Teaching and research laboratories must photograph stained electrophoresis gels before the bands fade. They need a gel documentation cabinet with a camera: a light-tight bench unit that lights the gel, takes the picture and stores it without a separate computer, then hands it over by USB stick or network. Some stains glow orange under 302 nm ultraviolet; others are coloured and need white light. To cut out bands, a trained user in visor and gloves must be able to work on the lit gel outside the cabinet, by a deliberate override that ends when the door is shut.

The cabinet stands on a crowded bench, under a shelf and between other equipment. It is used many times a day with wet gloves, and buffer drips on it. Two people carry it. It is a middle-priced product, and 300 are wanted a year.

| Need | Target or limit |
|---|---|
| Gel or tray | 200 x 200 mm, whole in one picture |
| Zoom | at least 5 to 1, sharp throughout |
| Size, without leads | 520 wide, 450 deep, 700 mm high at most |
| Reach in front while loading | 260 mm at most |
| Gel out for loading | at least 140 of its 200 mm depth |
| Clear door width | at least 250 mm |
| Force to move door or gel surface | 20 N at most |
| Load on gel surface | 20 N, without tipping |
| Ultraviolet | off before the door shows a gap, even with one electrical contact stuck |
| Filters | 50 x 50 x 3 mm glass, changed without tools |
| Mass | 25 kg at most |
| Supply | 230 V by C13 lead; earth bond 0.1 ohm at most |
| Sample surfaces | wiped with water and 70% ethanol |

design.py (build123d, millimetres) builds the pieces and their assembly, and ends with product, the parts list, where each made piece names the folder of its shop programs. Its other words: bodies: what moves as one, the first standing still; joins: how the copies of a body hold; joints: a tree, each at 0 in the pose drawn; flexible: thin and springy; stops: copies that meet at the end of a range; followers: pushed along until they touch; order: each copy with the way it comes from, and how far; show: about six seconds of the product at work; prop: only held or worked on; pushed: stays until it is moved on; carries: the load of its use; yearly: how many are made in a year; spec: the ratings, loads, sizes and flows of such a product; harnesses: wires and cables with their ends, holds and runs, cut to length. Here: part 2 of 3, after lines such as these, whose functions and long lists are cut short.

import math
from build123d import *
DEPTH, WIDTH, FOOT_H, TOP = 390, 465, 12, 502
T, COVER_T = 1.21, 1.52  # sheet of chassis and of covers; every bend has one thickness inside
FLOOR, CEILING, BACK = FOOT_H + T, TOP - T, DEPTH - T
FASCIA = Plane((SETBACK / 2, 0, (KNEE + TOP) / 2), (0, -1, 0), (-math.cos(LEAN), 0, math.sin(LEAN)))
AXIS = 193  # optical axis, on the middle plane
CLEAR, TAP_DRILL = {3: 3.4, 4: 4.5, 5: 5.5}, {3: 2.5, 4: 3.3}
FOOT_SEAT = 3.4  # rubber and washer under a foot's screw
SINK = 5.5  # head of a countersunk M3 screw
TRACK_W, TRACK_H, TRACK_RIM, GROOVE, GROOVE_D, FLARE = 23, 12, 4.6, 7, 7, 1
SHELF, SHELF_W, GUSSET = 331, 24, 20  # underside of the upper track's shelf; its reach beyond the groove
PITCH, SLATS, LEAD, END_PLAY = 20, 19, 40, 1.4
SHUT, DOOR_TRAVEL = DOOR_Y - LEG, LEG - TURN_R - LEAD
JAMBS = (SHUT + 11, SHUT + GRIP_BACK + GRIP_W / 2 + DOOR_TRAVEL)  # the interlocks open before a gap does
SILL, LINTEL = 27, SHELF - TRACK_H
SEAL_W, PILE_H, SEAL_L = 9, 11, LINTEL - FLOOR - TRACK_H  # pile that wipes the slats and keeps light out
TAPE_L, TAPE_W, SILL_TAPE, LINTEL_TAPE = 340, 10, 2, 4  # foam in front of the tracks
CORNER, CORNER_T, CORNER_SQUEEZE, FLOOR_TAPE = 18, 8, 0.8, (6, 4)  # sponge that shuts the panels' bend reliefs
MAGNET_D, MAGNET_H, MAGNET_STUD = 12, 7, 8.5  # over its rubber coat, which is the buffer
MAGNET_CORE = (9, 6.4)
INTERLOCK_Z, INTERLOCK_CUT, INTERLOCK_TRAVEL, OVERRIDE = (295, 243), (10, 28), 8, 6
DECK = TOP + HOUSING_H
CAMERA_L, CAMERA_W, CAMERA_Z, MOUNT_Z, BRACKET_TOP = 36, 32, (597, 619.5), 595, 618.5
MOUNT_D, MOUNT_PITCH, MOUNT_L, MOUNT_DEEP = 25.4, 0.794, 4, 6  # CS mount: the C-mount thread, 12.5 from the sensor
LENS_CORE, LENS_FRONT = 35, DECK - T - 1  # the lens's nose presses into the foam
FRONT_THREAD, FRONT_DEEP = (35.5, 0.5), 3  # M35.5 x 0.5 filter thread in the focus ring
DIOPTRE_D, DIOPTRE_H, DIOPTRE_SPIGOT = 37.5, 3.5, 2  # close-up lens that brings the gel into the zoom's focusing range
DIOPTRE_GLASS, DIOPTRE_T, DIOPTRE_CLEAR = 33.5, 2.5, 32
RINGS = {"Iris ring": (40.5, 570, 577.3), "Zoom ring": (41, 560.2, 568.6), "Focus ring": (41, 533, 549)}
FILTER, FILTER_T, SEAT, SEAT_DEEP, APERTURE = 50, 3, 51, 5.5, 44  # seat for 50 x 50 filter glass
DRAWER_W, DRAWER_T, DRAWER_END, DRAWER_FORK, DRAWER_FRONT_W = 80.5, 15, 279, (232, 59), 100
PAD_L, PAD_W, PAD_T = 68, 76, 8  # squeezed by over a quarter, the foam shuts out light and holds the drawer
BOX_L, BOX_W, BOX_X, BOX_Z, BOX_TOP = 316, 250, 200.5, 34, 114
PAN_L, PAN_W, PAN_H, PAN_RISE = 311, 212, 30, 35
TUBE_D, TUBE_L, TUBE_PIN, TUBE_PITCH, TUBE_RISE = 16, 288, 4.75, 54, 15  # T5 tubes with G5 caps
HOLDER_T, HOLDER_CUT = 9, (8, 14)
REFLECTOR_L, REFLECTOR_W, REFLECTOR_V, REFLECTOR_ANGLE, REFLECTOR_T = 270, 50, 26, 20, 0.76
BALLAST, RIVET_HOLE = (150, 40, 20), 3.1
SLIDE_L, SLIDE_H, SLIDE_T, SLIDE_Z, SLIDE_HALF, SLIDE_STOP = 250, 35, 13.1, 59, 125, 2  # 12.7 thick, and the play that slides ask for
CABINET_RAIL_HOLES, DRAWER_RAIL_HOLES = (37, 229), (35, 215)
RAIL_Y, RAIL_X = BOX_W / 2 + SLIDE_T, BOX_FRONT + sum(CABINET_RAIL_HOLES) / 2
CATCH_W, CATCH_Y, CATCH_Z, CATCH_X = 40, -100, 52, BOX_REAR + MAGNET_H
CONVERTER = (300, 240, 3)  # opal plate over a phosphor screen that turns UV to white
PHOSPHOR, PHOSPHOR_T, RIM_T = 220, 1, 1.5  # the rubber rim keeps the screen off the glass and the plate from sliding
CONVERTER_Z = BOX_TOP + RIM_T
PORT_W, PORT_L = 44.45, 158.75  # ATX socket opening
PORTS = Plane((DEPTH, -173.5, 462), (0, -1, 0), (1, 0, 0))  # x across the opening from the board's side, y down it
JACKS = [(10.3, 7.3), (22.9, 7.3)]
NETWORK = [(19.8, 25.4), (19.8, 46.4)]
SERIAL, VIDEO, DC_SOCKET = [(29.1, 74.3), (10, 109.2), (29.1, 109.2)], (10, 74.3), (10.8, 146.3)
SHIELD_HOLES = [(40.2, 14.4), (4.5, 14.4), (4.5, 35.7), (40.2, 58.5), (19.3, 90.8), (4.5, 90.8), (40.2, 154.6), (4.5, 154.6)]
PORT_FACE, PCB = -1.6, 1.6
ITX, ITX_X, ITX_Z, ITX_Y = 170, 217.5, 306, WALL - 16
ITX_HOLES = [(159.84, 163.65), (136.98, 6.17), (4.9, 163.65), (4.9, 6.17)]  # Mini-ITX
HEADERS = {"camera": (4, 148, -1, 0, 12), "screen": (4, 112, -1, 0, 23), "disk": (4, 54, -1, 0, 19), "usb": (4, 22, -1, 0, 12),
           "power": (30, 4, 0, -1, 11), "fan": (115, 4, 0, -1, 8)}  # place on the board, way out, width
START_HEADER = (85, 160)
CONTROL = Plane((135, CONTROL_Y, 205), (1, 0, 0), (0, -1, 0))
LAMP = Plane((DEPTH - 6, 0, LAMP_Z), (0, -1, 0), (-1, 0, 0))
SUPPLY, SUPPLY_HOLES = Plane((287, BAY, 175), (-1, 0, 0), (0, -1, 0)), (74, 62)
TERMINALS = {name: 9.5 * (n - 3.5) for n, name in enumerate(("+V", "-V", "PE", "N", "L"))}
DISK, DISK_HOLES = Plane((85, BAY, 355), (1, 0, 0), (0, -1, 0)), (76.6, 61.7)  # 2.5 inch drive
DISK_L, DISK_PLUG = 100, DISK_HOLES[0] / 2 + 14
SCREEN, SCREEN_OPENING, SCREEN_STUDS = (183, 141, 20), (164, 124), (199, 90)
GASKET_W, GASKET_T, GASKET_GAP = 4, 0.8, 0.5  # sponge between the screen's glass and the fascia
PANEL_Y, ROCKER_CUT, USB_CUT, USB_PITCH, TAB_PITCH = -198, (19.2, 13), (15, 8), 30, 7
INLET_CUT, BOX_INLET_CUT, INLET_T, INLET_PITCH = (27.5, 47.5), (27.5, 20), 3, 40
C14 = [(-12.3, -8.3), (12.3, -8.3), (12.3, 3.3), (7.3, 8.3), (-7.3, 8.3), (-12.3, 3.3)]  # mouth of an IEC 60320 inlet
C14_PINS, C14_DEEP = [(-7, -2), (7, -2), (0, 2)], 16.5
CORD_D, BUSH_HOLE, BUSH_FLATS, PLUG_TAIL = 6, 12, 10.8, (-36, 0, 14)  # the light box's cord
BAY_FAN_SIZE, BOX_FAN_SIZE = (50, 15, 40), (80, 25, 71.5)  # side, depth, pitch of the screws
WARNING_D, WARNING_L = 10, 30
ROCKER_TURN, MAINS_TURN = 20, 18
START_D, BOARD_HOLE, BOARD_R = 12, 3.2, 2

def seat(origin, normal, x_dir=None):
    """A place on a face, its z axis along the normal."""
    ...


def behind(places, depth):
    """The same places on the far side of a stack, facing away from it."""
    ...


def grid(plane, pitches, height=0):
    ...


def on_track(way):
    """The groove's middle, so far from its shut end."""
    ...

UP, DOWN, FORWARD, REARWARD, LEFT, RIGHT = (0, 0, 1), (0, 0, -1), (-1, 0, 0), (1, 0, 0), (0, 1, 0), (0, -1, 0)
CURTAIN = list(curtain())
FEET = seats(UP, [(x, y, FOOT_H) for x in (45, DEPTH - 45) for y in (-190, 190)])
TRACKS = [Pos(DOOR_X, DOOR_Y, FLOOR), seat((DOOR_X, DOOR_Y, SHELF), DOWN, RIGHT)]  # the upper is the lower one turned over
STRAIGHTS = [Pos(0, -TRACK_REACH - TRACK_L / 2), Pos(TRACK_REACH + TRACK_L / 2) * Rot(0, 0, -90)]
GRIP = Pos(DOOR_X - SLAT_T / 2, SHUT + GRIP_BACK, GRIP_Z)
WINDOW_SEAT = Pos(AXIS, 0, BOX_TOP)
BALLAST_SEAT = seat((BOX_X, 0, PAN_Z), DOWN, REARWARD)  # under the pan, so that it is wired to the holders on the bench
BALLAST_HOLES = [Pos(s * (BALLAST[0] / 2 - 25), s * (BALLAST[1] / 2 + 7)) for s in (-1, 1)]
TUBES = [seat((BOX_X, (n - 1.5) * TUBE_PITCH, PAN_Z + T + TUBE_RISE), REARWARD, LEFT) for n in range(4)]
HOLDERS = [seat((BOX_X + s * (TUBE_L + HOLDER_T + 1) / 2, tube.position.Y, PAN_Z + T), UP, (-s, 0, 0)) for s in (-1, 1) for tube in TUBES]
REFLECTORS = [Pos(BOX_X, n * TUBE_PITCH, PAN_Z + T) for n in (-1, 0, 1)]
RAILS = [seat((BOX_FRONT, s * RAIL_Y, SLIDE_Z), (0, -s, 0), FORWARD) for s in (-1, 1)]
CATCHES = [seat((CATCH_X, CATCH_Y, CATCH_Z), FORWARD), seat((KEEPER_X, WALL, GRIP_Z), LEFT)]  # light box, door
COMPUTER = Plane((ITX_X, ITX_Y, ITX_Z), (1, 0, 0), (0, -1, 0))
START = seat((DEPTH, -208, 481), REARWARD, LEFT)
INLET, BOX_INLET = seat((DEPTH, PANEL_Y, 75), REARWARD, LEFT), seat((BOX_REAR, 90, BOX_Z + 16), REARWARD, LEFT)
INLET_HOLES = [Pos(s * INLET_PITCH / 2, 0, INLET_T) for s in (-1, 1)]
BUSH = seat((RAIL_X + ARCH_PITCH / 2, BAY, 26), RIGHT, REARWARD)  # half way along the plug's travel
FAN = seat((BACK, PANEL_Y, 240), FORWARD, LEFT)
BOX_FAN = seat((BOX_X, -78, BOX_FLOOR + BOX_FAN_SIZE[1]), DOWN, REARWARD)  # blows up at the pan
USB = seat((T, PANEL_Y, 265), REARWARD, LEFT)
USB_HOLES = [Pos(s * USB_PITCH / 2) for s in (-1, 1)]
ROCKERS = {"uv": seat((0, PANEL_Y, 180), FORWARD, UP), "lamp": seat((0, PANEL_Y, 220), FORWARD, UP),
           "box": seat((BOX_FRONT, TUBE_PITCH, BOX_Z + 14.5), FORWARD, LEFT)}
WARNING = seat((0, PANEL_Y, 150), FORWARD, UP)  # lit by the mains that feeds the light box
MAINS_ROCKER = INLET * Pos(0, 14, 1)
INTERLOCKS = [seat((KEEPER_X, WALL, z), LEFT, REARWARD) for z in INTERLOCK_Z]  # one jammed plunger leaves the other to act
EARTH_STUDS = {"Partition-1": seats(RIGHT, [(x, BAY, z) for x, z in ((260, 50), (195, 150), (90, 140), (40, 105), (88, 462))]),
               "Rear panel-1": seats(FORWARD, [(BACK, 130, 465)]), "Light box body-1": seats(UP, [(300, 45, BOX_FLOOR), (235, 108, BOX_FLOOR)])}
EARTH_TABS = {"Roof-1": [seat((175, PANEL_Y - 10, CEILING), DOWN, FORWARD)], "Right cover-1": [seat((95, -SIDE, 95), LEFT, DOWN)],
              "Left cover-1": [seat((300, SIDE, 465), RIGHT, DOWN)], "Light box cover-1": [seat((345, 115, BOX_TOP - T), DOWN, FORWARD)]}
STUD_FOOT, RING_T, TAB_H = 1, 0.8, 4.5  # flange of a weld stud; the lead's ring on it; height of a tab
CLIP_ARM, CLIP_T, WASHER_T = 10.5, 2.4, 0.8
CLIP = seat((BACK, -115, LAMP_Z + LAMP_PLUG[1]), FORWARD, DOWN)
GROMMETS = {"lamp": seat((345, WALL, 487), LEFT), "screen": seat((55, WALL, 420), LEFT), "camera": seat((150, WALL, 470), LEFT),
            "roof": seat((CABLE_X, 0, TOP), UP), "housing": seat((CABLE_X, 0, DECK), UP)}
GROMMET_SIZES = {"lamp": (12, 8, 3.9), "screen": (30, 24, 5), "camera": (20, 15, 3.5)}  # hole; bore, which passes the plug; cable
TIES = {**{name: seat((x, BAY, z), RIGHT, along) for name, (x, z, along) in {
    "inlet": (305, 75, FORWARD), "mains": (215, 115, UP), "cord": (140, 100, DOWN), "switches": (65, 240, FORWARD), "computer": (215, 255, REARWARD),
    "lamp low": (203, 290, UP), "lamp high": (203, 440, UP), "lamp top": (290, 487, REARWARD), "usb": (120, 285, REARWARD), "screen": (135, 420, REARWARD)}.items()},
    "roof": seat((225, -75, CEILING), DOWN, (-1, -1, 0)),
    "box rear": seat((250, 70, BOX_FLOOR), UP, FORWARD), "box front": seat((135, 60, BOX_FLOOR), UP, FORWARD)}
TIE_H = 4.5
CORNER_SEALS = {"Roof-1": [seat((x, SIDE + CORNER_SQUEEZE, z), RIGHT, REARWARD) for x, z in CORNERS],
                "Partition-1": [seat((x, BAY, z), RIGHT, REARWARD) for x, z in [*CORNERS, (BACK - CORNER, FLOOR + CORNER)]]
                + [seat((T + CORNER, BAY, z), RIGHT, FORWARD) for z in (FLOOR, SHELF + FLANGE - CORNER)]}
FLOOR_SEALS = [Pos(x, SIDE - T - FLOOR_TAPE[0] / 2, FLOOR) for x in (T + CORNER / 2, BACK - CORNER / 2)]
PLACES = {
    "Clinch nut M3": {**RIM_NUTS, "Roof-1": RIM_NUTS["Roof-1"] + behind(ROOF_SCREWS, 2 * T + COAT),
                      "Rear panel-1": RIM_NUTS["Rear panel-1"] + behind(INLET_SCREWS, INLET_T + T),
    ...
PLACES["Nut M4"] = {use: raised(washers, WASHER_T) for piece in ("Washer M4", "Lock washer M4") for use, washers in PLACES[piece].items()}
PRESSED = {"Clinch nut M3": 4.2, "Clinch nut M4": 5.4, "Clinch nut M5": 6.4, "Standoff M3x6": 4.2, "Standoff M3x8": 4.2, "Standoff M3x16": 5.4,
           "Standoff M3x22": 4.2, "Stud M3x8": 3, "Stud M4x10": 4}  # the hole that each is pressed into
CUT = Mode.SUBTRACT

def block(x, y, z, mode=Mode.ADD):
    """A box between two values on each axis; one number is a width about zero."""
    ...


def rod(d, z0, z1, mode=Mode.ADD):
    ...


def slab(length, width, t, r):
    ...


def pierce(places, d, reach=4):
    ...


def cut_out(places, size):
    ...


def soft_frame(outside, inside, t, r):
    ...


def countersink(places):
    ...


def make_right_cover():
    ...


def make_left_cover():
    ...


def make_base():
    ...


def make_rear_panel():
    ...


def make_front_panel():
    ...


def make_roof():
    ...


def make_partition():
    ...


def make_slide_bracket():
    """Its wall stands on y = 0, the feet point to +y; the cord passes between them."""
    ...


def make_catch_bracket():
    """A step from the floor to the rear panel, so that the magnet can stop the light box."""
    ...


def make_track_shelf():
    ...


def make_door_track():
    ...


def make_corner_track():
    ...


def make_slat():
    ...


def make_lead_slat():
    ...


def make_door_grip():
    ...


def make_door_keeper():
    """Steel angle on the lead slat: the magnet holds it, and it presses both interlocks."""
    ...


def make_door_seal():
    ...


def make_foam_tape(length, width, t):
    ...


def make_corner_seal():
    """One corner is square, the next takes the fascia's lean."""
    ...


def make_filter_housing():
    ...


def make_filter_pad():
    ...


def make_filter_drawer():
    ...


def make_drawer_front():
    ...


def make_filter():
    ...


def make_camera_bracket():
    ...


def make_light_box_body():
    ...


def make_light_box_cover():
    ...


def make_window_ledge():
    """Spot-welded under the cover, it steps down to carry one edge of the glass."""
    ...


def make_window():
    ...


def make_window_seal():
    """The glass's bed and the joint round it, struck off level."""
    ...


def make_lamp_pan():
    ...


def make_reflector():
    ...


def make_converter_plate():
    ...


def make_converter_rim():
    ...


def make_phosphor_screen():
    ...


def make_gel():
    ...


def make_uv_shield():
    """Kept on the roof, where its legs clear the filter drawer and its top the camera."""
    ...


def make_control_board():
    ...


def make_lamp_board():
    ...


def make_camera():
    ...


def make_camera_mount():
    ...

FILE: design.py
def make_lens_barrel():
    with BuildPart() as barrel:
        rod(LENS_CORE + 1, RINGS["Iris ring"][2] + 0.2, MOUNT_Z)
        chamfer(barrel.edges().sort_by(Axis.Z)[-1], 1)
        rod(LENS_CORE, LENS_FRONT + 4, MOUNT_Z - 2)
        rod(39, RINGS["Focus ring"][2] + 0.2, RINGS["Zoom ring"][1] - 0.2)
        rod(39, RINGS["Zoom ring"][2] + 0.2, RINGS["Iris ring"][1] - 0.2)
        rod(MOUNT_D, MOUNT_Z, MOUNT_Z + MOUNT_L)
        rod(16, LENS_FRONT, MOUNT_Z + MOUNT_L, CUT)
        rod(29, LENS_FRONT, LENS_FRONT + 5, CUT)
        rod(31, LENS_FRONT + 5, LENS_FRONT + 9, CUT)
        with Locations(Rot(0, 0, -135)):  # index line
            block((19.2, 20), 0.6, (RINGS["Focus ring"][2] + 1, RINGS["Zoom ring"][1] - 3), CUT)
    return barrel.part


def make_lens_glass():
    with BuildPart() as glass:
        rod(31, LENS_FRONT + 5, LENS_FRONT + 9)
    return glass.part


def lens_ring(name, screw_angle):
    d, low, high = RINGS[name]
    with BuildPart() as ring:
        rod(d, low, high)
        chamfer(ring.edges().filter_by(GeomType.CIRCLE), 0.5)
        if name == "Focus ring":
            with Locations((0, 0, (low + LENS_FRONT) / 2)):
                Cone(19, 20, low - LENS_FRONT)
            rod(FRONT_THREAD[0], LENS_FRONT, LENS_FRONT + FRONT_DEEP, CUT)
        rod(LENS_CORE + 0.1, LENS_FRONT, high, CUT)
        with Locations(Rot(0, 0, screw_angle) * seat((d / 2, 0, high - 3.6), REARWARD)):
            rod(2.6, -1, 0.8, CUT if name == "Focus ring" else Mode.ADD)
    return ring.part


def make_iris_ring():
    return lens_ring("Iris ring", 180)


def make_zoom_ring():
    return lens_ring("Zoom ring", 0)


def make_focus_ring():
    return lens_ring("Focus ring", -97)


def make_dioptre_mount():
    """Its shoulder seats on the focus ring's nose; the drawer passes under it."""
    with BuildPart() as mount:
        rod(DIOPTRE_D, -DIOPTRE_H, 0)
        chamfer(mount.edges().sort_by(Axis.Z)[0], 0.5)
        rod(FRONT_THREAD[0], 0, DIOPTRE_SPIGOT)
        rod(DIOPTRE_CLEAR, -DIOPTRE_H, DIOPTRE_SPIGOT, CUT)
        add(make_dioptre_lens(), mode=CUT)
    return mount.part


def make_dioptre_lens():
    with BuildPart() as glass:
        rod(DIOPTRE_GLASS, -DIOPTRE_T, 0)
    return glass.part


def make_uv_tube():
    with BuildPart() as tube:
        rod(TUBE_D, -TUBE_L / 2, TUBE_L / 2)
        with Locations((-TUBE_PIN / 2, 0), (TUBE_PIN / 2, 0)):
            rod(2.4, -TUBE_L / 2 - 7, TUBE_L / 2 + 7)
    return tube.part


def make_tube_holder():
    """The tube lies to +x; its pins drop down the slot and lock with a quarter turn."""
    with BuildPart() as holder:
        block(HOLDER_T, 18, (0, TUBE_RISE + 9))
        fillet(holder.edges().filter_by(Axis.X).group_by(Axis.Z)[-1], 6)
        block(HOLDER_CUT[0] - 0.2, HOLDER_CUT[1] - 0.2, (-9, 0))
        add(barbs(HOLDER_CUT[1], 5).moved(Rot(0, 0, 90)))
        block((-3, HOLDER_T), 2.8, (TUBE_RISE, TUBE_RISE + 9), CUT)
        with Locations(seat((-3, 0, TUBE_RISE), REARWARD)):
            rod(TUBE_PIN + 2.5, 0, HOLDER_T, CUT)
    return holder.part


def make_ballast():
    length, width, height = BALLAST
    with BuildPart() as ballast:
        block(length, width, (0, height))
        fillet(ballast.edges().filter_by(Axis.X).group_by(Axis.Z)[-1], 2)
        with Locations(*BALLAST_HOLES):
            block(14, 15, (0, 1))
            rod(CLEAR[3], 0, 1, CUT)
    return ballast.part


# Bought: computer, seen from the socket opening
def make_computer_board():
    with BuildPart() as board:
        block((0, ITX), (0, ITX), (0, PCB))
        pierce(ITX_HOLES, 4)
        for x, y, out_x, out_y, width in HEADERS.values():
            with Locations((x, y)):
                block(8 if out_x else width, 8 if out_y else width, (PCB, PCB + 10))
        with Locations(START_HEADER):
            block(6, 3, (PCB, PCB + 3))
        block((18, 48), (50, 118), (PCB, PCB + 6))  # memory module
    return board.part


def make_heat_sink():
    with BuildPart() as sink:
        block(60, 70, (0, 22))
        with GridLocations(6, 0, 9, 1):
            block(4, 70, (4, 22), CUT)
    return sink.part


def make_socket_block():
    """Black mouldings behind the shield, with the 12 V socket."""
    board = PORTS.origin.Y - ITX_Y + PCB
    with BuildPart() as body:
        block((board, 36), (58, 126), (-20, PORT_FACE - 0.5))
        block((board, 30), (1, 14), (-22, PORT_FACE - 0.5))
        block((board, 19), (138, 154), (-18, PORT_FACE - 0.5))
        block((board, board + 1), (1, 154), (-29, -26))
        for span in ((1, 14), (58, 126), (138, 154)):
            block((board, board + 1), span, (-29, -10))
        with Locations(DC_SOCKET):
            rod(13, -5, 0.5)
            rod(10.6, -6, 0.5, CUT)
            rod(8.6, -7, 0)
            with GridLocations(3.2, 3.2, 2, 2):
                rod(1.6, -5, 0, CUT)
    return body.part


def make_audio_jack():
    with BuildPart() as jack:
        rod(7.4, PORT_FACE - 0.5, 1.5)
        rod(3.6, PORT_FACE - 0.5, 1.5, CUT)
    return jack.part


def make_network_socket():
    """Two USB-A sockets under an RJ45."""
    with BuildPart() as socket:
        block((PORTS.origin.Y - ITX_Y + PCB - NETWORK[0][0], 16), 18, (-25, PORT_FACE))
        for x in (-11.4, -2.8):
            with Locations((x, 0)):
                block(5.1, 12.5, (-11, 0), CUT)
                block((-0.3, 1.6), 11, (-11, PORT_FACE - 0.4))
        block((3.2, 10.6), 11.9, (-16, 0), CUT)
        block((10.6, 12.4), 6.3, (-16, 0), CUT)
        block((12.4, 13.8), 4, (-16, 0), CUT)
        for s in (-1, 1):
            block((11.4, 13.8), (s * 4, s * 7), (-2.2, 0), CUT)
    return socket.part


def d_shape(length, width, high):
    with BuildPart() as shape:
        with BuildSketch(Plane.XY.offset(PORT_FACE)) as outline:
            Trapezoid(length, width, 80, rotation=90)
            fillet(outline.vertices(), 2.2)
        extrude(amount=high)
    return shape.part


def d_shell(length, width):
    with BuildPart() as shell:
        block(12.5, 31, (PORT_FACE - 0.5, PORT_FACE))
        add(d_shape(length, width, 6))
        add(d_shape(length - 1, width - 1, 6), mode=CUT)
        with BuildSketch(Plane.XY.offset(PORT_FACE)):
            with Locations((0, -12.5), (0, 12.5)):
                RegularPolygon(2.4, 6, major_radius=False, rotation=30)
                Circle(1.3, mode=CUT)
        extrude(amount=5)
    return shell.part


def make_serial_plug():
    with BuildPart() as plug:
        add(d_shell(18.6, 9.3))
        with Locations(*[(1.42, 2.77 * n) for n in range(-2, 3)], *[(-1.42, 2.77 * (n + 0.5)) for n in range(-2, 2)]):
            rod(1, PORT_FACE, PORT_FACE + 5)
    return plug.part


def make_video_socket():
    return d_shell(17, 8)


def make_video_insert():
    with BuildPart() as insert:
        add(d_shape(16, 7, 6))
        with Locations(*[(1.98 * row, 2.29 * (n - 0.25 + 0.5 * abs(row))) for row in (-1, 0, 1) for n in range(-2, 3)]):
            rod(1.1, 0, 5, CUT)
    return insert.part


def make_socket_shield():
    with BuildPart() as shield:
        with Locations((PORT_W / 2, PORT_L / 2)):
            block(PORT_W + 3, PORT_L + 3, (-T - 0.3, -T))
            block(PORT_W - 0.2, PORT_L - 0.2, (-T, 1.4))
            with GridLocations(PORT_W - 0.4, 35, 2, 4):  # dimples that snap over the panel
                block(1.2, 3, (0.1, 0.9))
            block(PORT_W - 3.6, PORT_L - 3.6, (-T, 1.4), CUT)
            with GridLocations(PORT_W - 1.8, PORT_L - 1.8, 2, 2):  # open corners
                block(2, 2, (-T, 1.4), CUT)
        pierce(JACKS, 8.5)
        pierce(SHIELD_HOLES, 2.3, reach=T + 0.4)
        pierce([DC_SOCKET], 14)
        for x, width in ((-11.4, 7), (-2.8, 7), (8.7, 12.5)):
            cut_out([Pos(x) * Pos(*place) for place in NETWORK], (width, 14.8))
        with BuildSketch():
            with Locations(*SERIAL, VIDEO):
                RectangleRounded(11.2, 20.4, 2)
                SlotOverall(31, 6, rotation=90)
        extrude(amount=-2, mode=CUT)
    return shield.part


def make_disk():
    with BuildPart() as disk:
        add(slab(DISK_L, 70, 9.5, 1).moved(Pos(DISK_PLUG - DISK_L / 2)))
        pierce(grid(Plane.XY, DISK_HOLES), 3, reach=3.5)
    return disk.part


def make_screen_case():
    length, height, deep = SCREEN
    with BuildPart() as case:
        block(length, height, (-T - deep, -T))
        block(SCREEN_STUDS[0] + 12, SCREEN_STUDS[1] + 16, (-T - 1.2, -T))
        block(SCREEN_OPENING[0] + 9, SCREEN_OPENING[1] + 9, (-T - 2.5, -T), CUT)
        pierce(grid(Plane.XY, SCREEN_STUDS), CLEAR[3])
    return case.part


def make_screen_glass():
    return slab(SCREEN_OPENING[0] + 6, SCREEN_OPENING[1] + 6, 2, 0.5)


def make_screen_gasket():
    return soft_frame([side + 2 * GASKET_W for side in SCREEN_OPENING], SCREEN_OPENING, GASKET_T, 1)


def make_usb_socket():
    with BuildPart() as socket:
        add(slab(38, 10, 8, 4))
        block(19, 10, (0, 24))
        block(12.5, 5.1, (0, 10), CUT)
        block(11, (-0.3, 1.6), (0.5, 10))
        pierce(USB_HOLES, 3, reach=6)
    return socket.part


# Bought: power and switches
def barbs(width, thick):
    """Two wedges that spring out behind a panel whose opening is so wide in x."""
    with BuildPart() as pair:
        with BuildSketch(Plane.XZ):
            Polygon((width / 2 - 1, -T - 0.05), (width / 2 + 0.5, -T - 0.05), (width / 2 - 0.3, -T - 5), (width / 2 - 1, -T - 5), align=None)
            mirror(about=Plane.YZ)
        extrude(amount=thick / 2, both=True)
    return pair.part


def snap_in_body(rim, opening, deep, tabs):
    with BuildPart() as body:
        add(slab(*rim, 2, 1))
        block(opening[0] - 0.3, opening[1] - 0.3, (-deep, 0))
        add(barbs(opening[0], 6))
        with GridLocations(TAB_PITCH, 0, tabs, 1):
            block(0.8, 4.8, (-deep - 8, -deep))
    return body.part


def make_switch_body():
    with BuildPart() as body:
        add(snap_in_body((21, 15), ROCKER_CUT, 12.5, 2))
        block(16.9, 11.3, (-4.5, 2), CUT)
    return body.part


def make_rocker(turn):
    with BuildPart() as rocker:
        with BuildSketch(Plane.XZ):
            Circle(8.3)
            Polygon((0, 1.3), (9, 2.9), (9, -2), (-9, -2), (-9, 2.9), align=None, mode=Mode.INTERSECT)
        extrude(amount=5.5, both=True)
    return rocker.part.moved(Location((0, 0, 1), (0, -turn / 2, 0)))


def c14_inlet(opening, deep, mouth):
    """Held by two countersunk screws; the mouth lies so far along y."""
    with BuildPart() as inlet:
        with BuildSketch():
            RectangleRounded(31, opening[1] + 4, 2)
            SlotOverall(INLET_PITCH + 10, 12)
        extrude(amount=INLET_T)
        block(opening[0] - 0.3, opening[1] - 0.3, (-deep, 0))
        with BuildSketch(Plane((0, mouth, INLET_T))):
            Polygon(*C14, align=None)
        extrude(amount=-C14_DEEP, mode=CUT)
        with Locations((0, mouth)):
            with Locations(*C14_PINS):
                block(2, 4, (-14, 1.5))
            with GridLocations(TAB_PITCH, 0, 3, 1):
                block(0.8, 4.8, (-deep - 8, -deep))
        countersink(INLET_HOLES)
    return inlet.part


def make_mains_inlet():
    """With fuse drawer and two-pole switch, linked inside to the three tabs."""
    with BuildPart() as inlet:
        add(c14_inlet(INLET_CUT, 24, -13.5))
        with Locations((0, 14)):
            block(16.9, 11.3, (-3.5, INLET_T), CUT)
        block(24, 8, (1.5, INLET_T), CUT)
        block(23, 7, (1.5, INLET_T))
    return inlet.part


def make_box_inlet():
    return c14_inlet(BOX_INLET_CUT, 16, 0)


def make_cord_plug():
    """Angled C13; the cord leaves along -x."""
    tail, _, level = PLUG_TAIL
    with BuildPart() as plug:
        block(32, 22, (INLET_T, level + 10))
        fillet(plug.edges().filter_by(Axis.X) + plug.edges().filter_by(Axis.Y).group_by(Axis.Z)[-1], 2)
        with Locations(seat((tail + 10, 0, level), FORWARD)):
            Cone(6.5, 4.5, 20)
        with BuildSketch(Plane.XY.offset(INLET_T)):
            Polygon(*C14, align=None)
            offset(amount=-0.3, kind=Kind.INTERSECTION)
            with Locations(*C14_PINS):
                Rectangle(2, 4, mode=CUT)
        extrude(amount=0.5 - C14_DEEP)
    return plug.part


def make_warning_lamp():
    with BuildPart() as lamp:
        rod(12, 0, 1.8)
        chamfer(lamp.edges().sort_by(Axis.Z)[-1], 0.8)
        rod(WARNING_D, -WARNING_L, 0)
        rod(6.5, -2, 1.8, CUT)
    return lamp.part


def make_warning_lens():
    with BuildPart() as lens:
        rod(6.5, -2, 4.5)
        fillet(lens.edges().sort_by(Axis.Z)[-1], 2.2)
    return lens.part


def make_interlock_body():
    with BuildPart() as body:
        add(snap_in_body((INTERLOCK_CUT[1] + 4, INTERLOCK_CUT[0] + 2), INTERLOCK_CUT[::-1], 20, 4))
        rod(6.1, -14, 2, CUT)
    return body.part.moved(Rot(0, 0, 90))


def make_interlock_plunger():
    with BuildPart() as plunger:
        rod(6, -12, MAGNET_H - 2.5)
        rod(3.6, -10, MAGNET_H, CUT)
    return plunger.part


def make_interlock_knob():
    """Pulled out, it holds the contacts shut until the door pushes it home."""
    with BuildPart() as knob:
        rod(3.5, -9, MAGNET_H)
        rod(6, MAGNET_H - 2.5, MAGNET_H)
    return knob.part


def make_start_switch():
    with BuildPart() as body:
        with Locations((0, 0, 1)):
            Cone(7.1, 5, 2)
        rod(START_D, -10, 0)
        rod(10, -16, -10)
        with Locations((-2.5, 0), (2.5, 0)):
            block(0.5, 2.2, (-21, -16))
        rod(9.1, -3, 2, CUT)
    return body.part


def make_start_button():
    with BuildPart() as button:
        rod(9, -1.4, 3.8)
        fillet(button.edges().sort_by(Axis.Z)[-1], 1.8)
    return button.part


def make_power_supply():
    with BuildPart() as supply:
        block((-49.5, 32.5), 82, (0, 30))
        block(99, 82, (0, 1.5))
        block((32.5, 47.5), (-38.75, 10.25), (0, 17))
        with Locations(*[(40, y + s * 4.75) for y in TERMINALS.values() for s in (-1, 1)]):  # walls between the terminals
            block(15, 1.5, (0, 22))
        with Locations((-8.5, 0)):
            with GridLocations(10, 10, 6, 6):
                rod(6, 29, 30, CUT)
        with GridLocations(*SUPPLY_HOLES, 2, 2):
            rod(8, 0, 5)
            rod(3, 0, 3, CUT)
    return supply.part


def make_fan_frame(side, deep, pitch):
    with BuildPart() as frame:
        add(slab(side, side, deep, 4))
        rod(side - 2.8, 0, deep, CUT)
        rod(side / 2, 0, 2.2)
        with PolarLocations(0.36 * side, 3, 90):
            block(0.26 * side, 3.8, (0, 2.2))
        pierce(grid(Plane.XY, (pitch, pitch)), 4.3, reach=deep)
    return frame.part


def make_fan_rotor(side, deep):
    with BuildPart() as rotor:
        rod(side / 2, 2.6, deep - 0.5)
        with PolarLocations(0.34 * side, 7):
            with Locations(Location((0, 0, deep / 2 + 1), (40, 0, 0))):
                Box(0.22 * side, deep - 1, 1)
        rod(side - 4, 2.6, deep - 0.5, Mode.INTERSECT)
    return rotor.part


# Bought: slides, feet and cable fittings
def rail(height, web, lip, length):
    """A rolled channel whose web lies at one depth and whose edges reach another; the drawer opens to +x."""
    with BuildPart() as part:
        block((-length, 0), height, (web, lip))
        block((-length, 0), height - 2, (web + math.copysign(1, lip - web), lip), CUT)
    return part.part


def ball_rows(heights, d, span, mode):
    for s in (-1, 1):
        with Locations(seat((0, s * (sum(heights) - 2) / 4, 7.6), REARWARD)):
            rod(d, *span, mode)


def make_cabinet_rail():
    with BuildPart() as part:
        add(rail(SLIDE_H, 0, SLIDE_T - 1.8, SLIDE_L))
        ball_rows((SLIDE_H, 28), 3.24, (-SLIDE_L, 0), CUT)
        block((-SLIDE_L, 1 - SLIDE_L), 12, (0, 9.7))
        pierce([(-x, 0) for x in CABINET_RAIL_HOLES], CLEAR[4])
    return part.part


def make_middle_rail():
    with BuildPart() as part:
        add(rail(28, 3.4, SLIDE_T - 1.4, SLIDE_L - 3))
        ball_rows((SLIDE_H, 28), 3.2, (-240, -130), Mode.ADD)
        ball_rows((28, 21), 3.2, (-120, -10), Mode.ADD)
        block((-SLIDE_STOP, 0), 8, (3.4, 7))
        pierce([(-x, 0, 4) for x in CABINET_RAIL_HOLES], 10)
    return part.part


def make_drawer_rail():
    with BuildPart() as part:
        add(rail(21, SLIDE_T, 5.2, SLIDE_L - 3))
        ball_rows((28, 21), 3.24, (-SLIDE_L, 0), CUT)
        pierce([(-x, 0, SLIDE_T) for x in DRAWER_RAIL_HOLES], CLEAR[4])
    return part.part


def make_slide_latch():
    """Springs over the middle rail's stop as the box goes in; pressed, it lets the box come off."""
    tip, web = -SLIDE_STOP - SLIDE_HALF, SLIDE_T - 1
    with BuildPart() as latch:
        with BuildSketch(Plane.XZ):
            Polygon((tip - 40, web), (tip - 30, web), (tip, 7.4), (tip, 6.2), (tip - 30, web - 1.2), (tip - 40, web - 1.2), align=None)
        extrude(amount=4, both=True)
    return latch.part


def make_pot_magnet():
    with BuildPart() as magnet:
        rod(MAGNET_CORE[0], 0, MAGNET_CORE[1])
        rod(4, -MAGNET_STUD, 0)
    return magnet.part


def make_magnet_coat():
    with BuildPart() as coat:
        rod(MAGNET_D, 0, MAGNET_H)
        rod(MAGNET_CORE[0], 0, MAGNET_CORE[1], CUT)
    return coat.part


def make_foot():
    with BuildPart() as foot:
        with Locations((0, 0, -FOOT_H / 2)):
            Cone(10.5, 12.5, FOOT_H)
        rod(5.3, -FOOT_H, 0, CUT)
        rod(11, -FOOT_H, -FOOT_SEAT, CUT)
        add(make_foot_washer(), mode=CUT)
    return foot.part


def make_foot_washer():
    with BuildPart() as washer:
        rod(12.6, -FOOT_SEAT, 1 - FOOT_SEAT)
        rod(5.3, -FOOT_SEAT, 0, CUT)
    return washer.part


def make_grommet(hole, bore, cable):
    """Its skin stretches over the plug and closes on the cable, which keeps light out."""
    with BuildPart() as grommet:
        rod(hole + 4, 0, 2)
        fillet(grommet.edges().sort_by(Axis.Z)[-1], 0.8)
        with Locations((0, 0, -T - 1)):
            Cone(hole / 2 - 0.5, hole / 2 + 1, 2)
        rod(hole, -T, 0)
        rod(bore, -T - 2, 1.2, CUT)
        rod(cable, 0, 2, CUT)
    return grommet.part


def make_cord_bush():
    """Its halves close on the cord and snap into the panel; the flats keep it from turning."""
    with BuildPart() as bush:
        rod(BUSH_HOLE - 0.2, -T - 0.2, 0)
        with Locations((0, 0, -T - 4.2)):
            Cone(BUSH_HOLE / 2 - 0.9, BUSH_HOLE / 2 + 0.5, 8)
        block(20, BUSH_FLATS - 0.2, 20, Mode.INTERSECT)
        rod(15, 0, 6.4)
        rod(CORD_D, -10, 6.4, CUT)
    return bush.part


def make_cable_clip(d):
    with BuildPart() as clip:
        block((0, CLIP_ARM + 5), 10, (0, CLIP_T))
        with Locations(seat((0, 0, (d + CLIP_T) / 2), LEFT)):
            rod(d + CLIP_T, -5, 5)
            rod(d, -5, 5, CUT)
        pierce([(CLIP_ARM, 0)], 4.4)
    return clip.part


def make_tie_mount():
    with BuildPart() as mount:
        add(slab(19, 19, 1.5, 1.5))
        block(9, 7, (0, TIE_H))
        block(4, 7, (1.5, TIE_H - 1.2), CUT)
    return mount.part


# Bought: fasteners
def cross_recess(d, top, deep):
    with PolarLocations(0, 2, angular_range=180):
        block(0.9 * d, 0.2 * d, (top - deep, top), CUT)


def make_pan_screw(d, length):
    head, high = {3: (5.6, 2.4), 4: (8, 3.1), 5: (9.5, 3.7)}[d]
    with BuildPart() as screw:
        rod(head, 0, high)
        fillet(screw.edges().sort_by(Axis.Z)[-1], high / 2)
        rod(d, -length, 0)
        cross_recess(d, high, 0.6 * high)
    return screw.part


def make_countersunk_screw(length):
    with BuildPart() as screw:
        with Locations((0, 0, (3 - SINK) / 4)):
            Cone(1.5, SINK / 2, (SINK - 3) / 2)
        rod(3, -length, 0)
        cross_recess(3, 0, 1.2)
    return screw.part


def make_rail_screw():
    with BuildPart() as screw:
        rod(8, 0, 1.5)
        fillet(screw.edges().sort_by(Axis.Z)[-1], 0.5)
        rod(4, -6, 0)
        with BuildSketch(Plane.XY.offset(1.5)):
            RegularPolygon(1, 6, major_radius=False)
        extrude(amount=-1.5, mode=CUT)
    return screw.part


def make_nut(d, across, high):
    with BuildPart() as nut:
        with BuildSketch():
            RegularPolygon(across / 2, 6, major_radius=False)
            Circle(d / 2, mode=CUT)
        extrude(amount=high)
    return nut.part


def make_lock_nut(d, across, metal, high):
    with BuildPart() as nut:
        add(make_nut(d, across, metal))
        add(make_sleeve(across - 0.3, d, high))
    return nut.part


def make_sleeve(outside, bore, length):
    """Washers and standoffs."""
    with BuildPart() as sleeve:
        rod(outside, 0, length)
        rod(bore, 0, length, CUT)
    return sleeve.part


def make_clinch_nut(d, outside, high):
    with BuildPart() as nut:
        rod(outside, 0, high)
        rod(PRESSED[f"Clinch nut M{d}"], -0.9, 0)
        rod(d, -0.9, high, CUT)
    return nut.part


def make_stud(d, length):
    with BuildPart() as stud:
        rod(d, 0, length)
    return stud.part


def make_weld_stud():
    with BuildPart() as stud:
        rod(5.5, 0, STUD_FOOT)
        rod(4, 0, 10)
    return stud.part


def make_weld_tab():
    """A 6.3 blade that points along x."""
    with BuildPart() as tab:
        rod(8, 0, STUD_FOOT)
        block(0.8, 6.3, (0, TAB_H + 0.4))
        block((0, 10), 6.3, (TAB_H - 0.4, TAB_H + 0.4))
    return tab.part


def make_rivet():
    with BuildPart() as rivet:
        rod(5.2, 0, 1.8)
        rod(5.2, -T - REFLECTOR_T - 1.8, -T - REFLECTOR_T)
        fillet(rivet.edges().group_by(Axis.Z)[0] + rivet.edges().group_by(Axis.Z)[-1], 1.7)
        rod(3, -T - REFLECTOR_T, 0)
    return rivet.part


def every(piece, shape):
    return [place * shape for places in PLACES[piece].values() for place in places]


def at(places, shape):
    return [place * shape for place in places]


if __name__ == "__main__":
    bracket, slat = make_slide_bracket(), make_slat()
    port = PORTS.location
    assembly = Compound(children=[
        Location() * make_base(),  # Base-1
        Location() * make_rear_panel(),  # Rear panel-1
        Location() * make_front_panel(),  # Front panel-1
        Location() * make_partition(),  # Partition-1
        Location() * make_roof(),  # Roof-1
        Location() * make_right_cover(),  # Right cover-1
        Location() * make_left_cover(),  # Left cover-1
        *at([Location((RAIL_X, s * RAIL_Y, FLOOR), (0, 0, 90 - 90 * s)) for s in (-1, 1)], bracket),  # Slide bracket
        Pos(CATCH_X, CATCH_Y, FLOOR) * make_catch_bracket(),  # Catch bracket-1
        *at(CATCHES, make_pot_magnet()),  # Catch magnet
        *at(CATCHES, make_magnet_coat()),  # Magnet coat
        *at(FEET, make_foot()),  # Foot
        *at(FEET, make_foot_washer()),  # Foot washer
        *at([corner * straight for corner in TRACKS for straight in STRAIGHTS], make_door_track()),  # Door track
        *at(TRACKS, make_corner_track()),  # Corner track
        Location() * make_track_shelf(),  # Track shelf-1
        Pos(on_track(LEAD)) * make_lead_slat(),  # Lead slat-1
        *at([Location(bead, (0, 0, -heading)) for bead, heading in CURTAIN], slat),  # Slat
        GRIP * make_door_grip(),  # Door grip-1
        Location() * make_door_keeper(),  # Door keeper-1
        seat((2 * T, SHUT + TAPE_L / 2, FLOOR + TRACK_H - TAPE_W / 2), REARWARD, LEFT) * make_foam_tape(TAPE_L, TAPE_W, SILL_TAPE),  # Sill seal-1
        seat((T, SHUT + TAPE_L / 2, LINTEL + TAPE_W / 2), REARWARD, LEFT) * make_foam_tape(TAPE_L, TAPE_W, LINTEL_TAPE),  # Lintel seal-1

        *at(FLOOR_SEALS, make_foam_tape(CORNER, *FLOOR_TAPE)),  # Floor seal
        *at([seat((T, y + s * (SEAL_W / 2 + 0.5), (FLOOR + SHELF) / 2), REARWARD, UP) for s, y in zip((-1, 1), JAMBS)], make_door_seal()),  # Door seal
        *at(CORNER_SEALS["Roof-1"] + CORNER_SEALS["Partition-1"], make_corner_seal()),  # Corner seal
        *at(INTERLOCKS, make_interlock_body()),  # Interlock switch
        *at(INTERLOCKS, make_interlock_plunger()),  # Interlock plunger
        *at(INTERLOCKS, make_interlock_knob()),  # Interlock knob
        Location() * make_filter_housing(),  # Filter housing-1
        Pos(AXIS, 0, DECK - T - PAD_T) * make_filter_pad(),  # Filter pad-1
        Location() * make_filter_drawer(),  # Filter drawer-1
        Location() * make_drawer_front(),  # Drawer front-1
        Pos(AXIS, 0, TOP + DRAWER_T - SEAT_DEEP) * make_filter(),  # Filter-1
        Location() * make_camera_bracket(),  # Camera bracket-1
        Location() * make_camera(),  # Camera-1
        Pos(AXIS, 0, MOUNT_Z) * make_camera_mount(),  # Camera mount-1
        Pos(AXIS) * make_lens_barrel(),  # Lens barrel-1
        Pos(AXIS) * make_lens_glass(),  # Lens glass-1
        Pos(AXIS) * make_iris_ring(),  # Iris ring-1
        Pos(AXIS) * make_zoom_ring(),  # Zoom ring-1
        Pos(AXIS) * make_focus_ring(),  # Focus ring-1
        Pos(AXIS, 0, LENS_FRONT) * make_dioptre_mount(),  # Dioptre mount-1
        Pos(AXIS, 0, LENS_FRONT) * make_dioptre_lens(),  # Dioptre lens-1
        *at(RAILS, make_cabinet_rail()),  # Cabinet rail
        *at(RAILS, make_middle_rail()),  # Middle rail
        *at(RAILS, make_drawer_rail()),  # Drawer rail
        *at(RAILS, make_slide_latch()),  # Slide latch
        Location() * make_light_box_body(),  # Light box body-1
        Location() * make_light_box_cover(),  # Light box cover-1
        *at([WINDOW_SEAT * Rot(0, 0, 90 * n) for n in range(4)], make_window_ledge()),  # Window ledge
        WINDOW_SEAT * make_window_seal(),  # Window seal-1
        WINDOW_SEAT * make_window(),  # Window-1
        Location() * make_lamp_pan(),  # Lamp pan-1
        *at(REFLECTORS, make_reflector()),  # Reflector
        *at(HOLDERS, make_tube_holder()),  # Tube holder
        *at(TUBES, make_uv_tube()),  # UV tube
        BALLAST_SEAT * make_ballast(),  # Ballast-1
        BOX_FAN * make_fan_frame(*BOX_FAN_SIZE),  # Box fan frame-1
        BOX_FAN * make_fan_rotor(*BOX_FAN_SIZE[:2]),  # Box fan rotor-1
        BOX_INLET * make_box_inlet(),  # Box inlet-1
        BOX_INLET * make_cord_plug(),  # Cord plug-1
        Pos(AXIS, 0, CONVERTER_Z) * make_converter_plate(),  # Converter plate-1
        Pos(AXIS, 0, BOX_TOP) * make_converter_rim(),  # Converter rim-1
        Pos(AXIS, 0, CONVERTER_Z - PHOSPHOR_T) * make_phosphor_screen(),  # Phosphor screen-1
        Pos(AXIS, 0, CONVERTER_Z + CONVERTER[2]) * make_gel(),  # Gel-1
        Pos(AXIS, 0, TOP) * make_uv_shield(),  # UV shield-1
        CONTROL.location * make_control_board(),  # Control board-1
        LAMP.location * make_lamp_board(),  # Lamp board-1
        COMPUTER.location * make_computer_board(),  # Computer board-1
        COMPUTER.location * Pos(92, 90, PCB) * make_heat_sink(),  # Computer heat sink-1
        port * make_socket_block(),  # Socket block-1
        port * Pos(JACKS[0]) * make_audio_jack(),  # Microphone jack-1
        port * Pos(JACKS[1]) * make_audio_jack(),  # Speaker jack-1
        *at([port * Pos(place) for place in NETWORK], make_network_socket()),  # Network socket
        *at([port * Pos(place) for place in SERIAL], make_serial_plug()),  # Serial plug
        port * Pos(VIDEO) * make_video_socket(),  # Video socket-1
        port * Pos(VIDEO) * make_video_insert(),  # Video insert-1
        port * make_socket_shield(),  # Socket shield-1
        DISK.location * make_disk(),  # Disk-1
        FASCIA.location * make_screen_case(),  # Screen case-1
        FASCIA.location * Pos(0, 0, -T - GASKET_GAP - 2) * make_screen_glass(),  # Screen glass-1
        FASCIA.location * Pos(0, 0, -T - GASKET_T) * make_screen_gasket(),  # Screen gasket-1
        USB * make_usb_socket(),  # USB socket-1
        SUPPLY.location * make_power_supply(),  # Power supply-1
        INLET * make_mains_inlet(),  # Mains inlet-1
        MAINS_ROCKER * make_rocker(MAINS_TURN),  # Mains rocker-1
        *at(ROCKERS.values(), make_switch_body()),  # Rocker switch
        *at(ROCKERS.values(), make_rocker(ROCKER_TURN)),  # Rocker
        START * make_start_switch(),  # Start switch-1
        START * make_start_button(),  # Start button-1
        behind([START], T)[0] * make_nut(START_D, 14, 3),  # Start switch nut-1
        WARNING * make_warning_lamp(),  # Warning lamp-1
        WARNING * make_warning_lens(),  # Warning lens-1
        behind([WARNING], T)[0] * make_nut(WARNING_D, 13, 2),  # Warning lamp nut-1
        FAN * make_fan_frame(*BAY_FAN_SIZE),  # Fan frame-1
        FAN * make_fan_rotor(*BAY_FAN_SIZE[:2]),  # Fan rotor-1
        GROMMETS["lamp"] * make_grommet(*GROMMET_SIZES["lamp"]),  # Grommet-1
        GROMMETS["screen"] * make_grommet(*GROMMET_SIZES["screen"]),  # Screen grommet-1
        *at([GROMMETS[name] for name in ("camera", "roof", "housing")], make_grommet(*GROMMET_SIZES["camera"])),  # Camera grommet
        BUSH * make_cord_bush(),  # Cord bush-1
        *at(TIES.values(), make_tie_mount()),  # Tie mount
        CLIP * make_cable_clip(4),  # Lamp cable clip-1
        *every("Clinch nut M3", make_clinch_nut(3, 6.3, 1.5)),  # Clinch nut M3
        *every("Clinch nut M4", make_clinch_nut(4, 7.9, 2)),  # Clinch nut M4
        *every("Clinch nut M5", make_clinch_nut(5, 8.7, 2)),  # Clinch nut M5
        *every("Standoff M3x6", make_sleeve(4.2, 3, 6)),  # Standoff M3x6
        *every("Standoff M3x8", make_sleeve(4.2, 3, 8)),  # Standoff M3x8
        *every("Standoff M3x16", make_sleeve(PRESSED["Standoff M3x16"], 3, 16)),  # Standoff M3x16
        *every("Hexagon standoff", make_nut(3, 5.5, PAN_RISE)),  # Hexagon standoff
        *every("Standoff M3x22", make_sleeve(4.2, 3, 22)),  # Standoff M3x22
        *every("Stud M3x8", make_stud(3, 8)),  # Stud M3x8
        *every("Stud M4x10", make_stud(4, 10)),  # Stud M4x10
        *every("Earth stud M4x10", make_weld_stud()),  # Earth stud M4x10
        *every("Earth tab", make_weld_tab()),  # Earth tab
        *every("Cover screw", make_countersunk_screw(6)),  # Cover screw
        *every("Countersunk screw M3x10", make_countersunk_screw(10)),  # Countersunk screw M3x10
        *every("Pan screw M3x4", make_pan_screw(3, 4)),  # Pan screw M3x4
        *every("Pan screw M3x6", make_pan_screw(3, 6)),  # Pan screw M3x6
        *every("Pan screw M3x8", make_pan_screw(3, 8)),  # Pan screw M3x8
        *every("Pan screw M4x12", make_pan_screw(4, 12)),  # Pan screw M4x12
        *every("Pan screw M4x16", make_pan_screw(4, 16)),  # Pan screw M4x16
        *every("Pan screw M5x8", make_pan_screw(5, 8)),  # Pan screw M5x8
        *every("Rail screw", make_rail_screw()),  # Rail screw
        *every("Fan screw", make_pan_screw(5, 12)),  # Fan screw
        *every("Rivet", make_rivet()),  # Rivet
        *every("Lock nut M3", make_lock_nut(3, 5.5, 2.4, 4)),  # Lock nut M3
        *every("Lock nut M4", make_lock_nut(4, 7, 2.9, 5)),  # Lock nut M4
        *every("Lock washer M3", make_sleeve(6.2, 3.1, WASHER_T)),  # Lock washer M3
        *every("Washer M4", make_sleeve(9, 4.3, WASHER_T)),  # Washer M4
        *every("Lock washer M4", make_sleeve(8, 4.3, WASHER_T)),  # Lock washer M4
        *every("Nut M4", make_nut(4, 7, 3.2)),  # Nut M4
    ])


def made(material, finish, *names):
    return {name: {"folder": name.lower().replace(" ", "_"), "material": material, "finish": finish} for name in names}


def unit(name, parts, **more):
    """The parts of one bought unit: material, finish and grams of each."""
    return {part: {"bought": name, "material": material, "finish": finish, "grams": grams, **more.get(part.replace(" ", "_"), {})}
            for part, (material, finish, grams) in parts.items()}


def threads(places, d, pitch, start, end, male=False):
    return {"threads": [{"male": male, "d": d, "pitch": pitch, "from": list((p * Pos(0, 0, start)).position), "to": list((p * Pos(0, 0, end)).position)} for p in places]}


def copies(piece, *uses):
    order = [use for use, places in PLACES[piece].items() for _ in places]
    return [f"{piece}-{n}" for n, use in enumerate(order, 1) if use in uses]


def numbered(piece, count):
    return [f"{piece}-{n}" for n in range(1, count + 1)]


def way(place):
    return [round(v, 4) for v in Plane(place).z_dir]


def put(names, direction=None, travel=30, **more):
    return {"put": [names] if isinstance(names, str) else names, **({"from": list(direction), "travel": travel} if direction else {}), **more}


def fasten(piece, use, travel=14, sign=1):
    """Steps that put these fasteners in, each along its axis."""
    sides = {}
    for name, place in zip(copies(piece, use), PLACES[piece][use]):
        sides.setdefault(tuple(sign * v + 0 for v in way(place)), []).append(name)
    return [put(names, side, travel) for side, names in sides.items()]


def with_hardware(host):
    """A panel, what is pressed into it (nuts from their own side, studs and standoffs from the far one) and its earth studs or tab."""
    steps = [step for piece in PRESSED if host in PLACES[piece]
             for step in (fasten(piece, host, 4) if "nut" in piece else fasten(piece, host, 28, -1))]
    return [put(host), *steps, *[step for piece in ("Earth stud M4x10", "Earth tab") if host in PLACES[piece] for step in fasten(piece, host)]]


def aside(name, steps, direction, travel):
    return [{"group": name, "steps": steps}, put("@" + name, direction, travel)]


def nut_on(use):
    return fasten("Lock washer M4" if "earth" in use else "Washer M4", use, 10) + fasten("Nut M4", use, 10)


def named_in(steps):
    return [name for step in steps for name in (named_in(step["steps"]) if "group" in step else step["put"]) if name[0] != "@"]


def joint(name, kind, on, place, axis, span, **more):
    return {"name": name, "type": kind, "on": on, "moves": name, "at": list(place), "axis": list(axis), **({"range": list(span)} if span else {}), **more}


def point(place):
    return [round(v, 2) for v in place.position]


def end(on, by, place, **more):
    """A wire's end at a place: it leaves along z, and its pins stand along x."""
    return {"on": on, "by": by, "at": point(place), "out": way(place), "row": way(place * Rot(0, 90, 0)), **more}


def control(ref, **more):
    return {"board": "Control board-1", "ref": ref, **more}


def header(name, by, **more):
    x, y, out_x, out_y, _ = HEADERS[name]
    return end("Computer board-1", by, COMPUTER.location * seat((x + 4 * out_x, y + 4 * out_y, PCB + 5), (out_x, out_y, 0), (out_y, -out_x, 0)), **more)


def tabs(body, place, deep):
    return end(body, "spade 4.8", behind([place], deep)[0], pitch=TAB_PITCH)


def terminals(*names):
    """Fork lugs under the supply's screws."""
    pins = {name: point(SUPPLY.location * Pos(42, TERMINALS[name], 17)) for name in names}
    return {"on": "Power supply-1", "by": "fork", "at": [sum(v) / len(names) for v in zip(*pins.values())], "out": FORWARD, "row": RIGHT, "pins": pins}


def earth(host, n, out, **more):
    stud = EARTH_STUDS[host][n]
    return {"on": copies("Earth stud M4x10", host)[n], "by": "ring M4", "at": point(stud * Pos(0, 0, STUD_FOOT)), "out": out, "row": way(stud), **more}


def bond(panel, first, after, *run):
    """The earth lead of a panel that comes off, with slack to reach its tab while the panel is held off."""
    tab = end(copies("Earth tab", f"{panel}-1")[0], "spade 6.3", EARTH_TABS[f"{panel}-1"][0] * seat((2, 0, TAB_H), REARWARD, LEFT))
    return {"name": f"{panel} earth", "after": after, "ends": {"a": earth(*first), "b": tab}, "runs": [["a", *run, "b"]], "wires": [["PE", "a.1", "b.1", EARTH]]}


def ties(d, *names, **more):
    return {name: {"tie": TIE[name], "at": point(TIES[name] * Pos(0, 0, TIE_H + d / 2 + 0.2)), "along": way(TIES[name] * Rot(0, 90, 0)), **more} for name in names}


def through(name, *depths):
    return [point(GROMMETS[name] * Pos(0, 0, depth)) for depth in depths]


def ready_made(name, kind, d, amps, first, second, run, holds={}, **more):
    return {"name": name, "ends": {"a": first, "b": second}, "holds": holds, "runs": [["a", *run, "b"]],
            "cables": [{"kind": kind, "d": d, "from": "a", "to": "b", "amps": amps}], **more}


def tube_leads(name, side, first):
    """The ballast's leads to the four holders at one end."""
    ends = {f"h{n}": end(f"Tube holder-{first + n}", "spring", HOLDERS[first + n - 1] * seat((HOLDER_CUT[0] / 2, 0, -6), REARWARD, LEFT), pitch=5) for n in range(4)}
    return {"name": name, "after": "Ballast-1",
            "ends": {"ballast": end("Ballast-1", "lead", BALLAST_SEAT * seat((side * BALLAST[0] / 2, 0, 12), (side, 0, 0), RIGHT), pitch=2), **ends},
            "holds": {"fork": {"at": point(BALLAST_SEAT * Pos(side * (BALLAST[0] / 2 + 18), 0, 12)), "along": [side, 0, 0]}},
            "runs": [["ballast", 18, "fork"], *[["fork", length, holder] for length, holder in zip((115, 80, 80, 115), ends)]],
            "wires": [[f"{name} {2 * n + pin}", f"ballast.{2 * n + pin}", f"h{n}.{pin}", "AWG22 600 V white", 0.2] for n in range(4) for pin in (1, 2)]}


def act(name, moves, grip, place, by, *curve):
    return {"act": name, "joint": moves, "from": curve[0][0], "to": curve[-1][0], "grip": grip, "at": list(place), "hold": "Base-1", "by": by,
            "curve": [list(point) for point in curve], "source": "worked"}


GREY, BLACK, STEEL = "#d4d3d1 paint", "#26272b paint", "steel DC01"
PLASTIC, ZINC = "black plastic", "zinc steel"
HERE = [Location()]
MADE = {
    **made(STEEL, GREY, "Base", "Rear panel", "Front panel", "Partition", "Roof", "Right cover", "Left cover", "Slide bracket", "Catch bracket"),
    **made(STEEL, BLACK, "Track shelf", "Door keeper", "Filter housing", "Drawer front", "Camera bracket", "Light box body"),
    **made("stainless steel 304", BLACK, "Light box cover", "Window ledge"),
    **made("aluminium 5052-H32", "aluminium", "Lamp pan", "Reflector"),
    **made("aluminium 6063-T6", "aluminium", "Slat", "Lead slat"),
    **made("acetal (POM)", PLASTIC, "Door track", "Corner track", "Door grip", "Filter drawer"),
    **made("foam", "black rubber", "Corner seal", "Screen gasket"),  # closed-cell EPDM sponge
    **made("foam", "black felt", "Filter pad"),  # soft open-cell polyurethane, 4 kPa at 40%; a firmer sponge would bind the drawer
    **made("rubber EPDM", "black rubber", "Converter rim"),
    **made("silicone", "black rubber", "Window seal"),
    **made("glass", "white glass", "Converter plate"),  # opal, toughened after grinding
    **made("PC", "clear", "UV shield"),
    **made("FR4", "green plastic", "Control board"), **made("FR4", "white plastic", "Lamp board")}
COMPUTER_PARTS = ["Computer board-1", "Computer heat sink-1", "Socket block-1", "Microphone jack-1", "Speaker jack-1", *numbered("Network socket", 2),
                  *numbered("Serial plug", 3), "Video socket-1", "Video insert-1"]
CLOSE_UP = ["Dioptre mount-1", "Dioptre lens-1"]
GROMMET = dict(zip(GROMMETS, ["Grommet-1", "Screen grommet-1", *numbered("Camera grommet", 3)]))
TIE = dict(zip(TIES, numbered("Tie mount", len(TIES))))
ROOF_SEALS, PARTITION_SEALS = numbered("Corner seal", 9)[:3], numbered("Corner seal", 9)[3:]
LOWER_TRACK, UPPER_TRACK = ["Corner track-1", "Door track-1", "Door track-2"], ["Corner track-2", "Door track-3", "Door track-4"]
DOOR_OPEN = {"door": DOOR_TRAVEL}
OVERRIDES = {"override": "interlock", "lower override": "lower interlock"}  # each rides on its plunger
SLIDES_OUT = {"right slide": SLIDE_HALF, "left slide": SLIDE_HALF}
BOX_OUT = {**SLIDES_OUT, "light box": SLIDE_HALF}

LIGHT_BOX = [
    *with_hardware("Light box body-1"),
    put(["Drawer rail-1", "Slide latch-1"], RIGHT), put(["Drawer rail-2", "Slide latch-2"], LEFT), *fasten("Rail screw", "box"),
    put(["Rocker switch-3", "Rocker-3"], FORWARD), put("Box inlet-1", REARWARD), *fasten("Countersunk screw M3x10", "box inlet"),
    put(["Box fan frame-1", "Box fan rotor-1"], UP, 80), *fasten("Fan screw", "box"), *fasten("Hexagon standoff", "pan"),
    put([TIE["box rear"], TIE["box front"]], UP), *nut_on("earth Light box body-1"),
    *aside("lamps", [*with_hardware("Lamp pan-1"), put(numbered("Reflector", 3), UP), *fasten("Rivet", "pan"), put(numbered("Tube holder", 8), UP),
                     put("Ballast-1", DOWN), *fasten("Lock nut M3", "ballast")], UP, 70),
    *fasten("Pan screw M3x6", "pan"),
    *[put(f"UV tube-{n}", UP, 50, turn={"at": list(tube.position), "axis": REARWARD, "angle": 90}) for n, tube in enumerate(TUBES, 1)],
    *aside("glazed cover", [*with_hardware("Light box cover-1"), put(numbered("Window ledge", 4), DOWN), put("Window seal-1", in_place="poured"), put("Window-1", UP)], UP, 30),
    *fasten("Pan screw M3x6", "box"), put("Cord plug-1", REARWARD)]
CONVERTER_STACK = [put("Converter plate-1"), put(["Phosphor screen-1", "Converter rim-1"], DOWN)]
FILTER_DRAWER = [put("Filter drawer-1"), put("Drawer front-1", FORWARD), *fasten("Countersunk screw M3x10", "drawer"),
                 put("Filter-1", UP)]
HANDLE = [put("Door grip-1", FORWARD), put("Door keeper-1", REARWARD), *fasten("Pan screw M4x16", "grip", 20)]
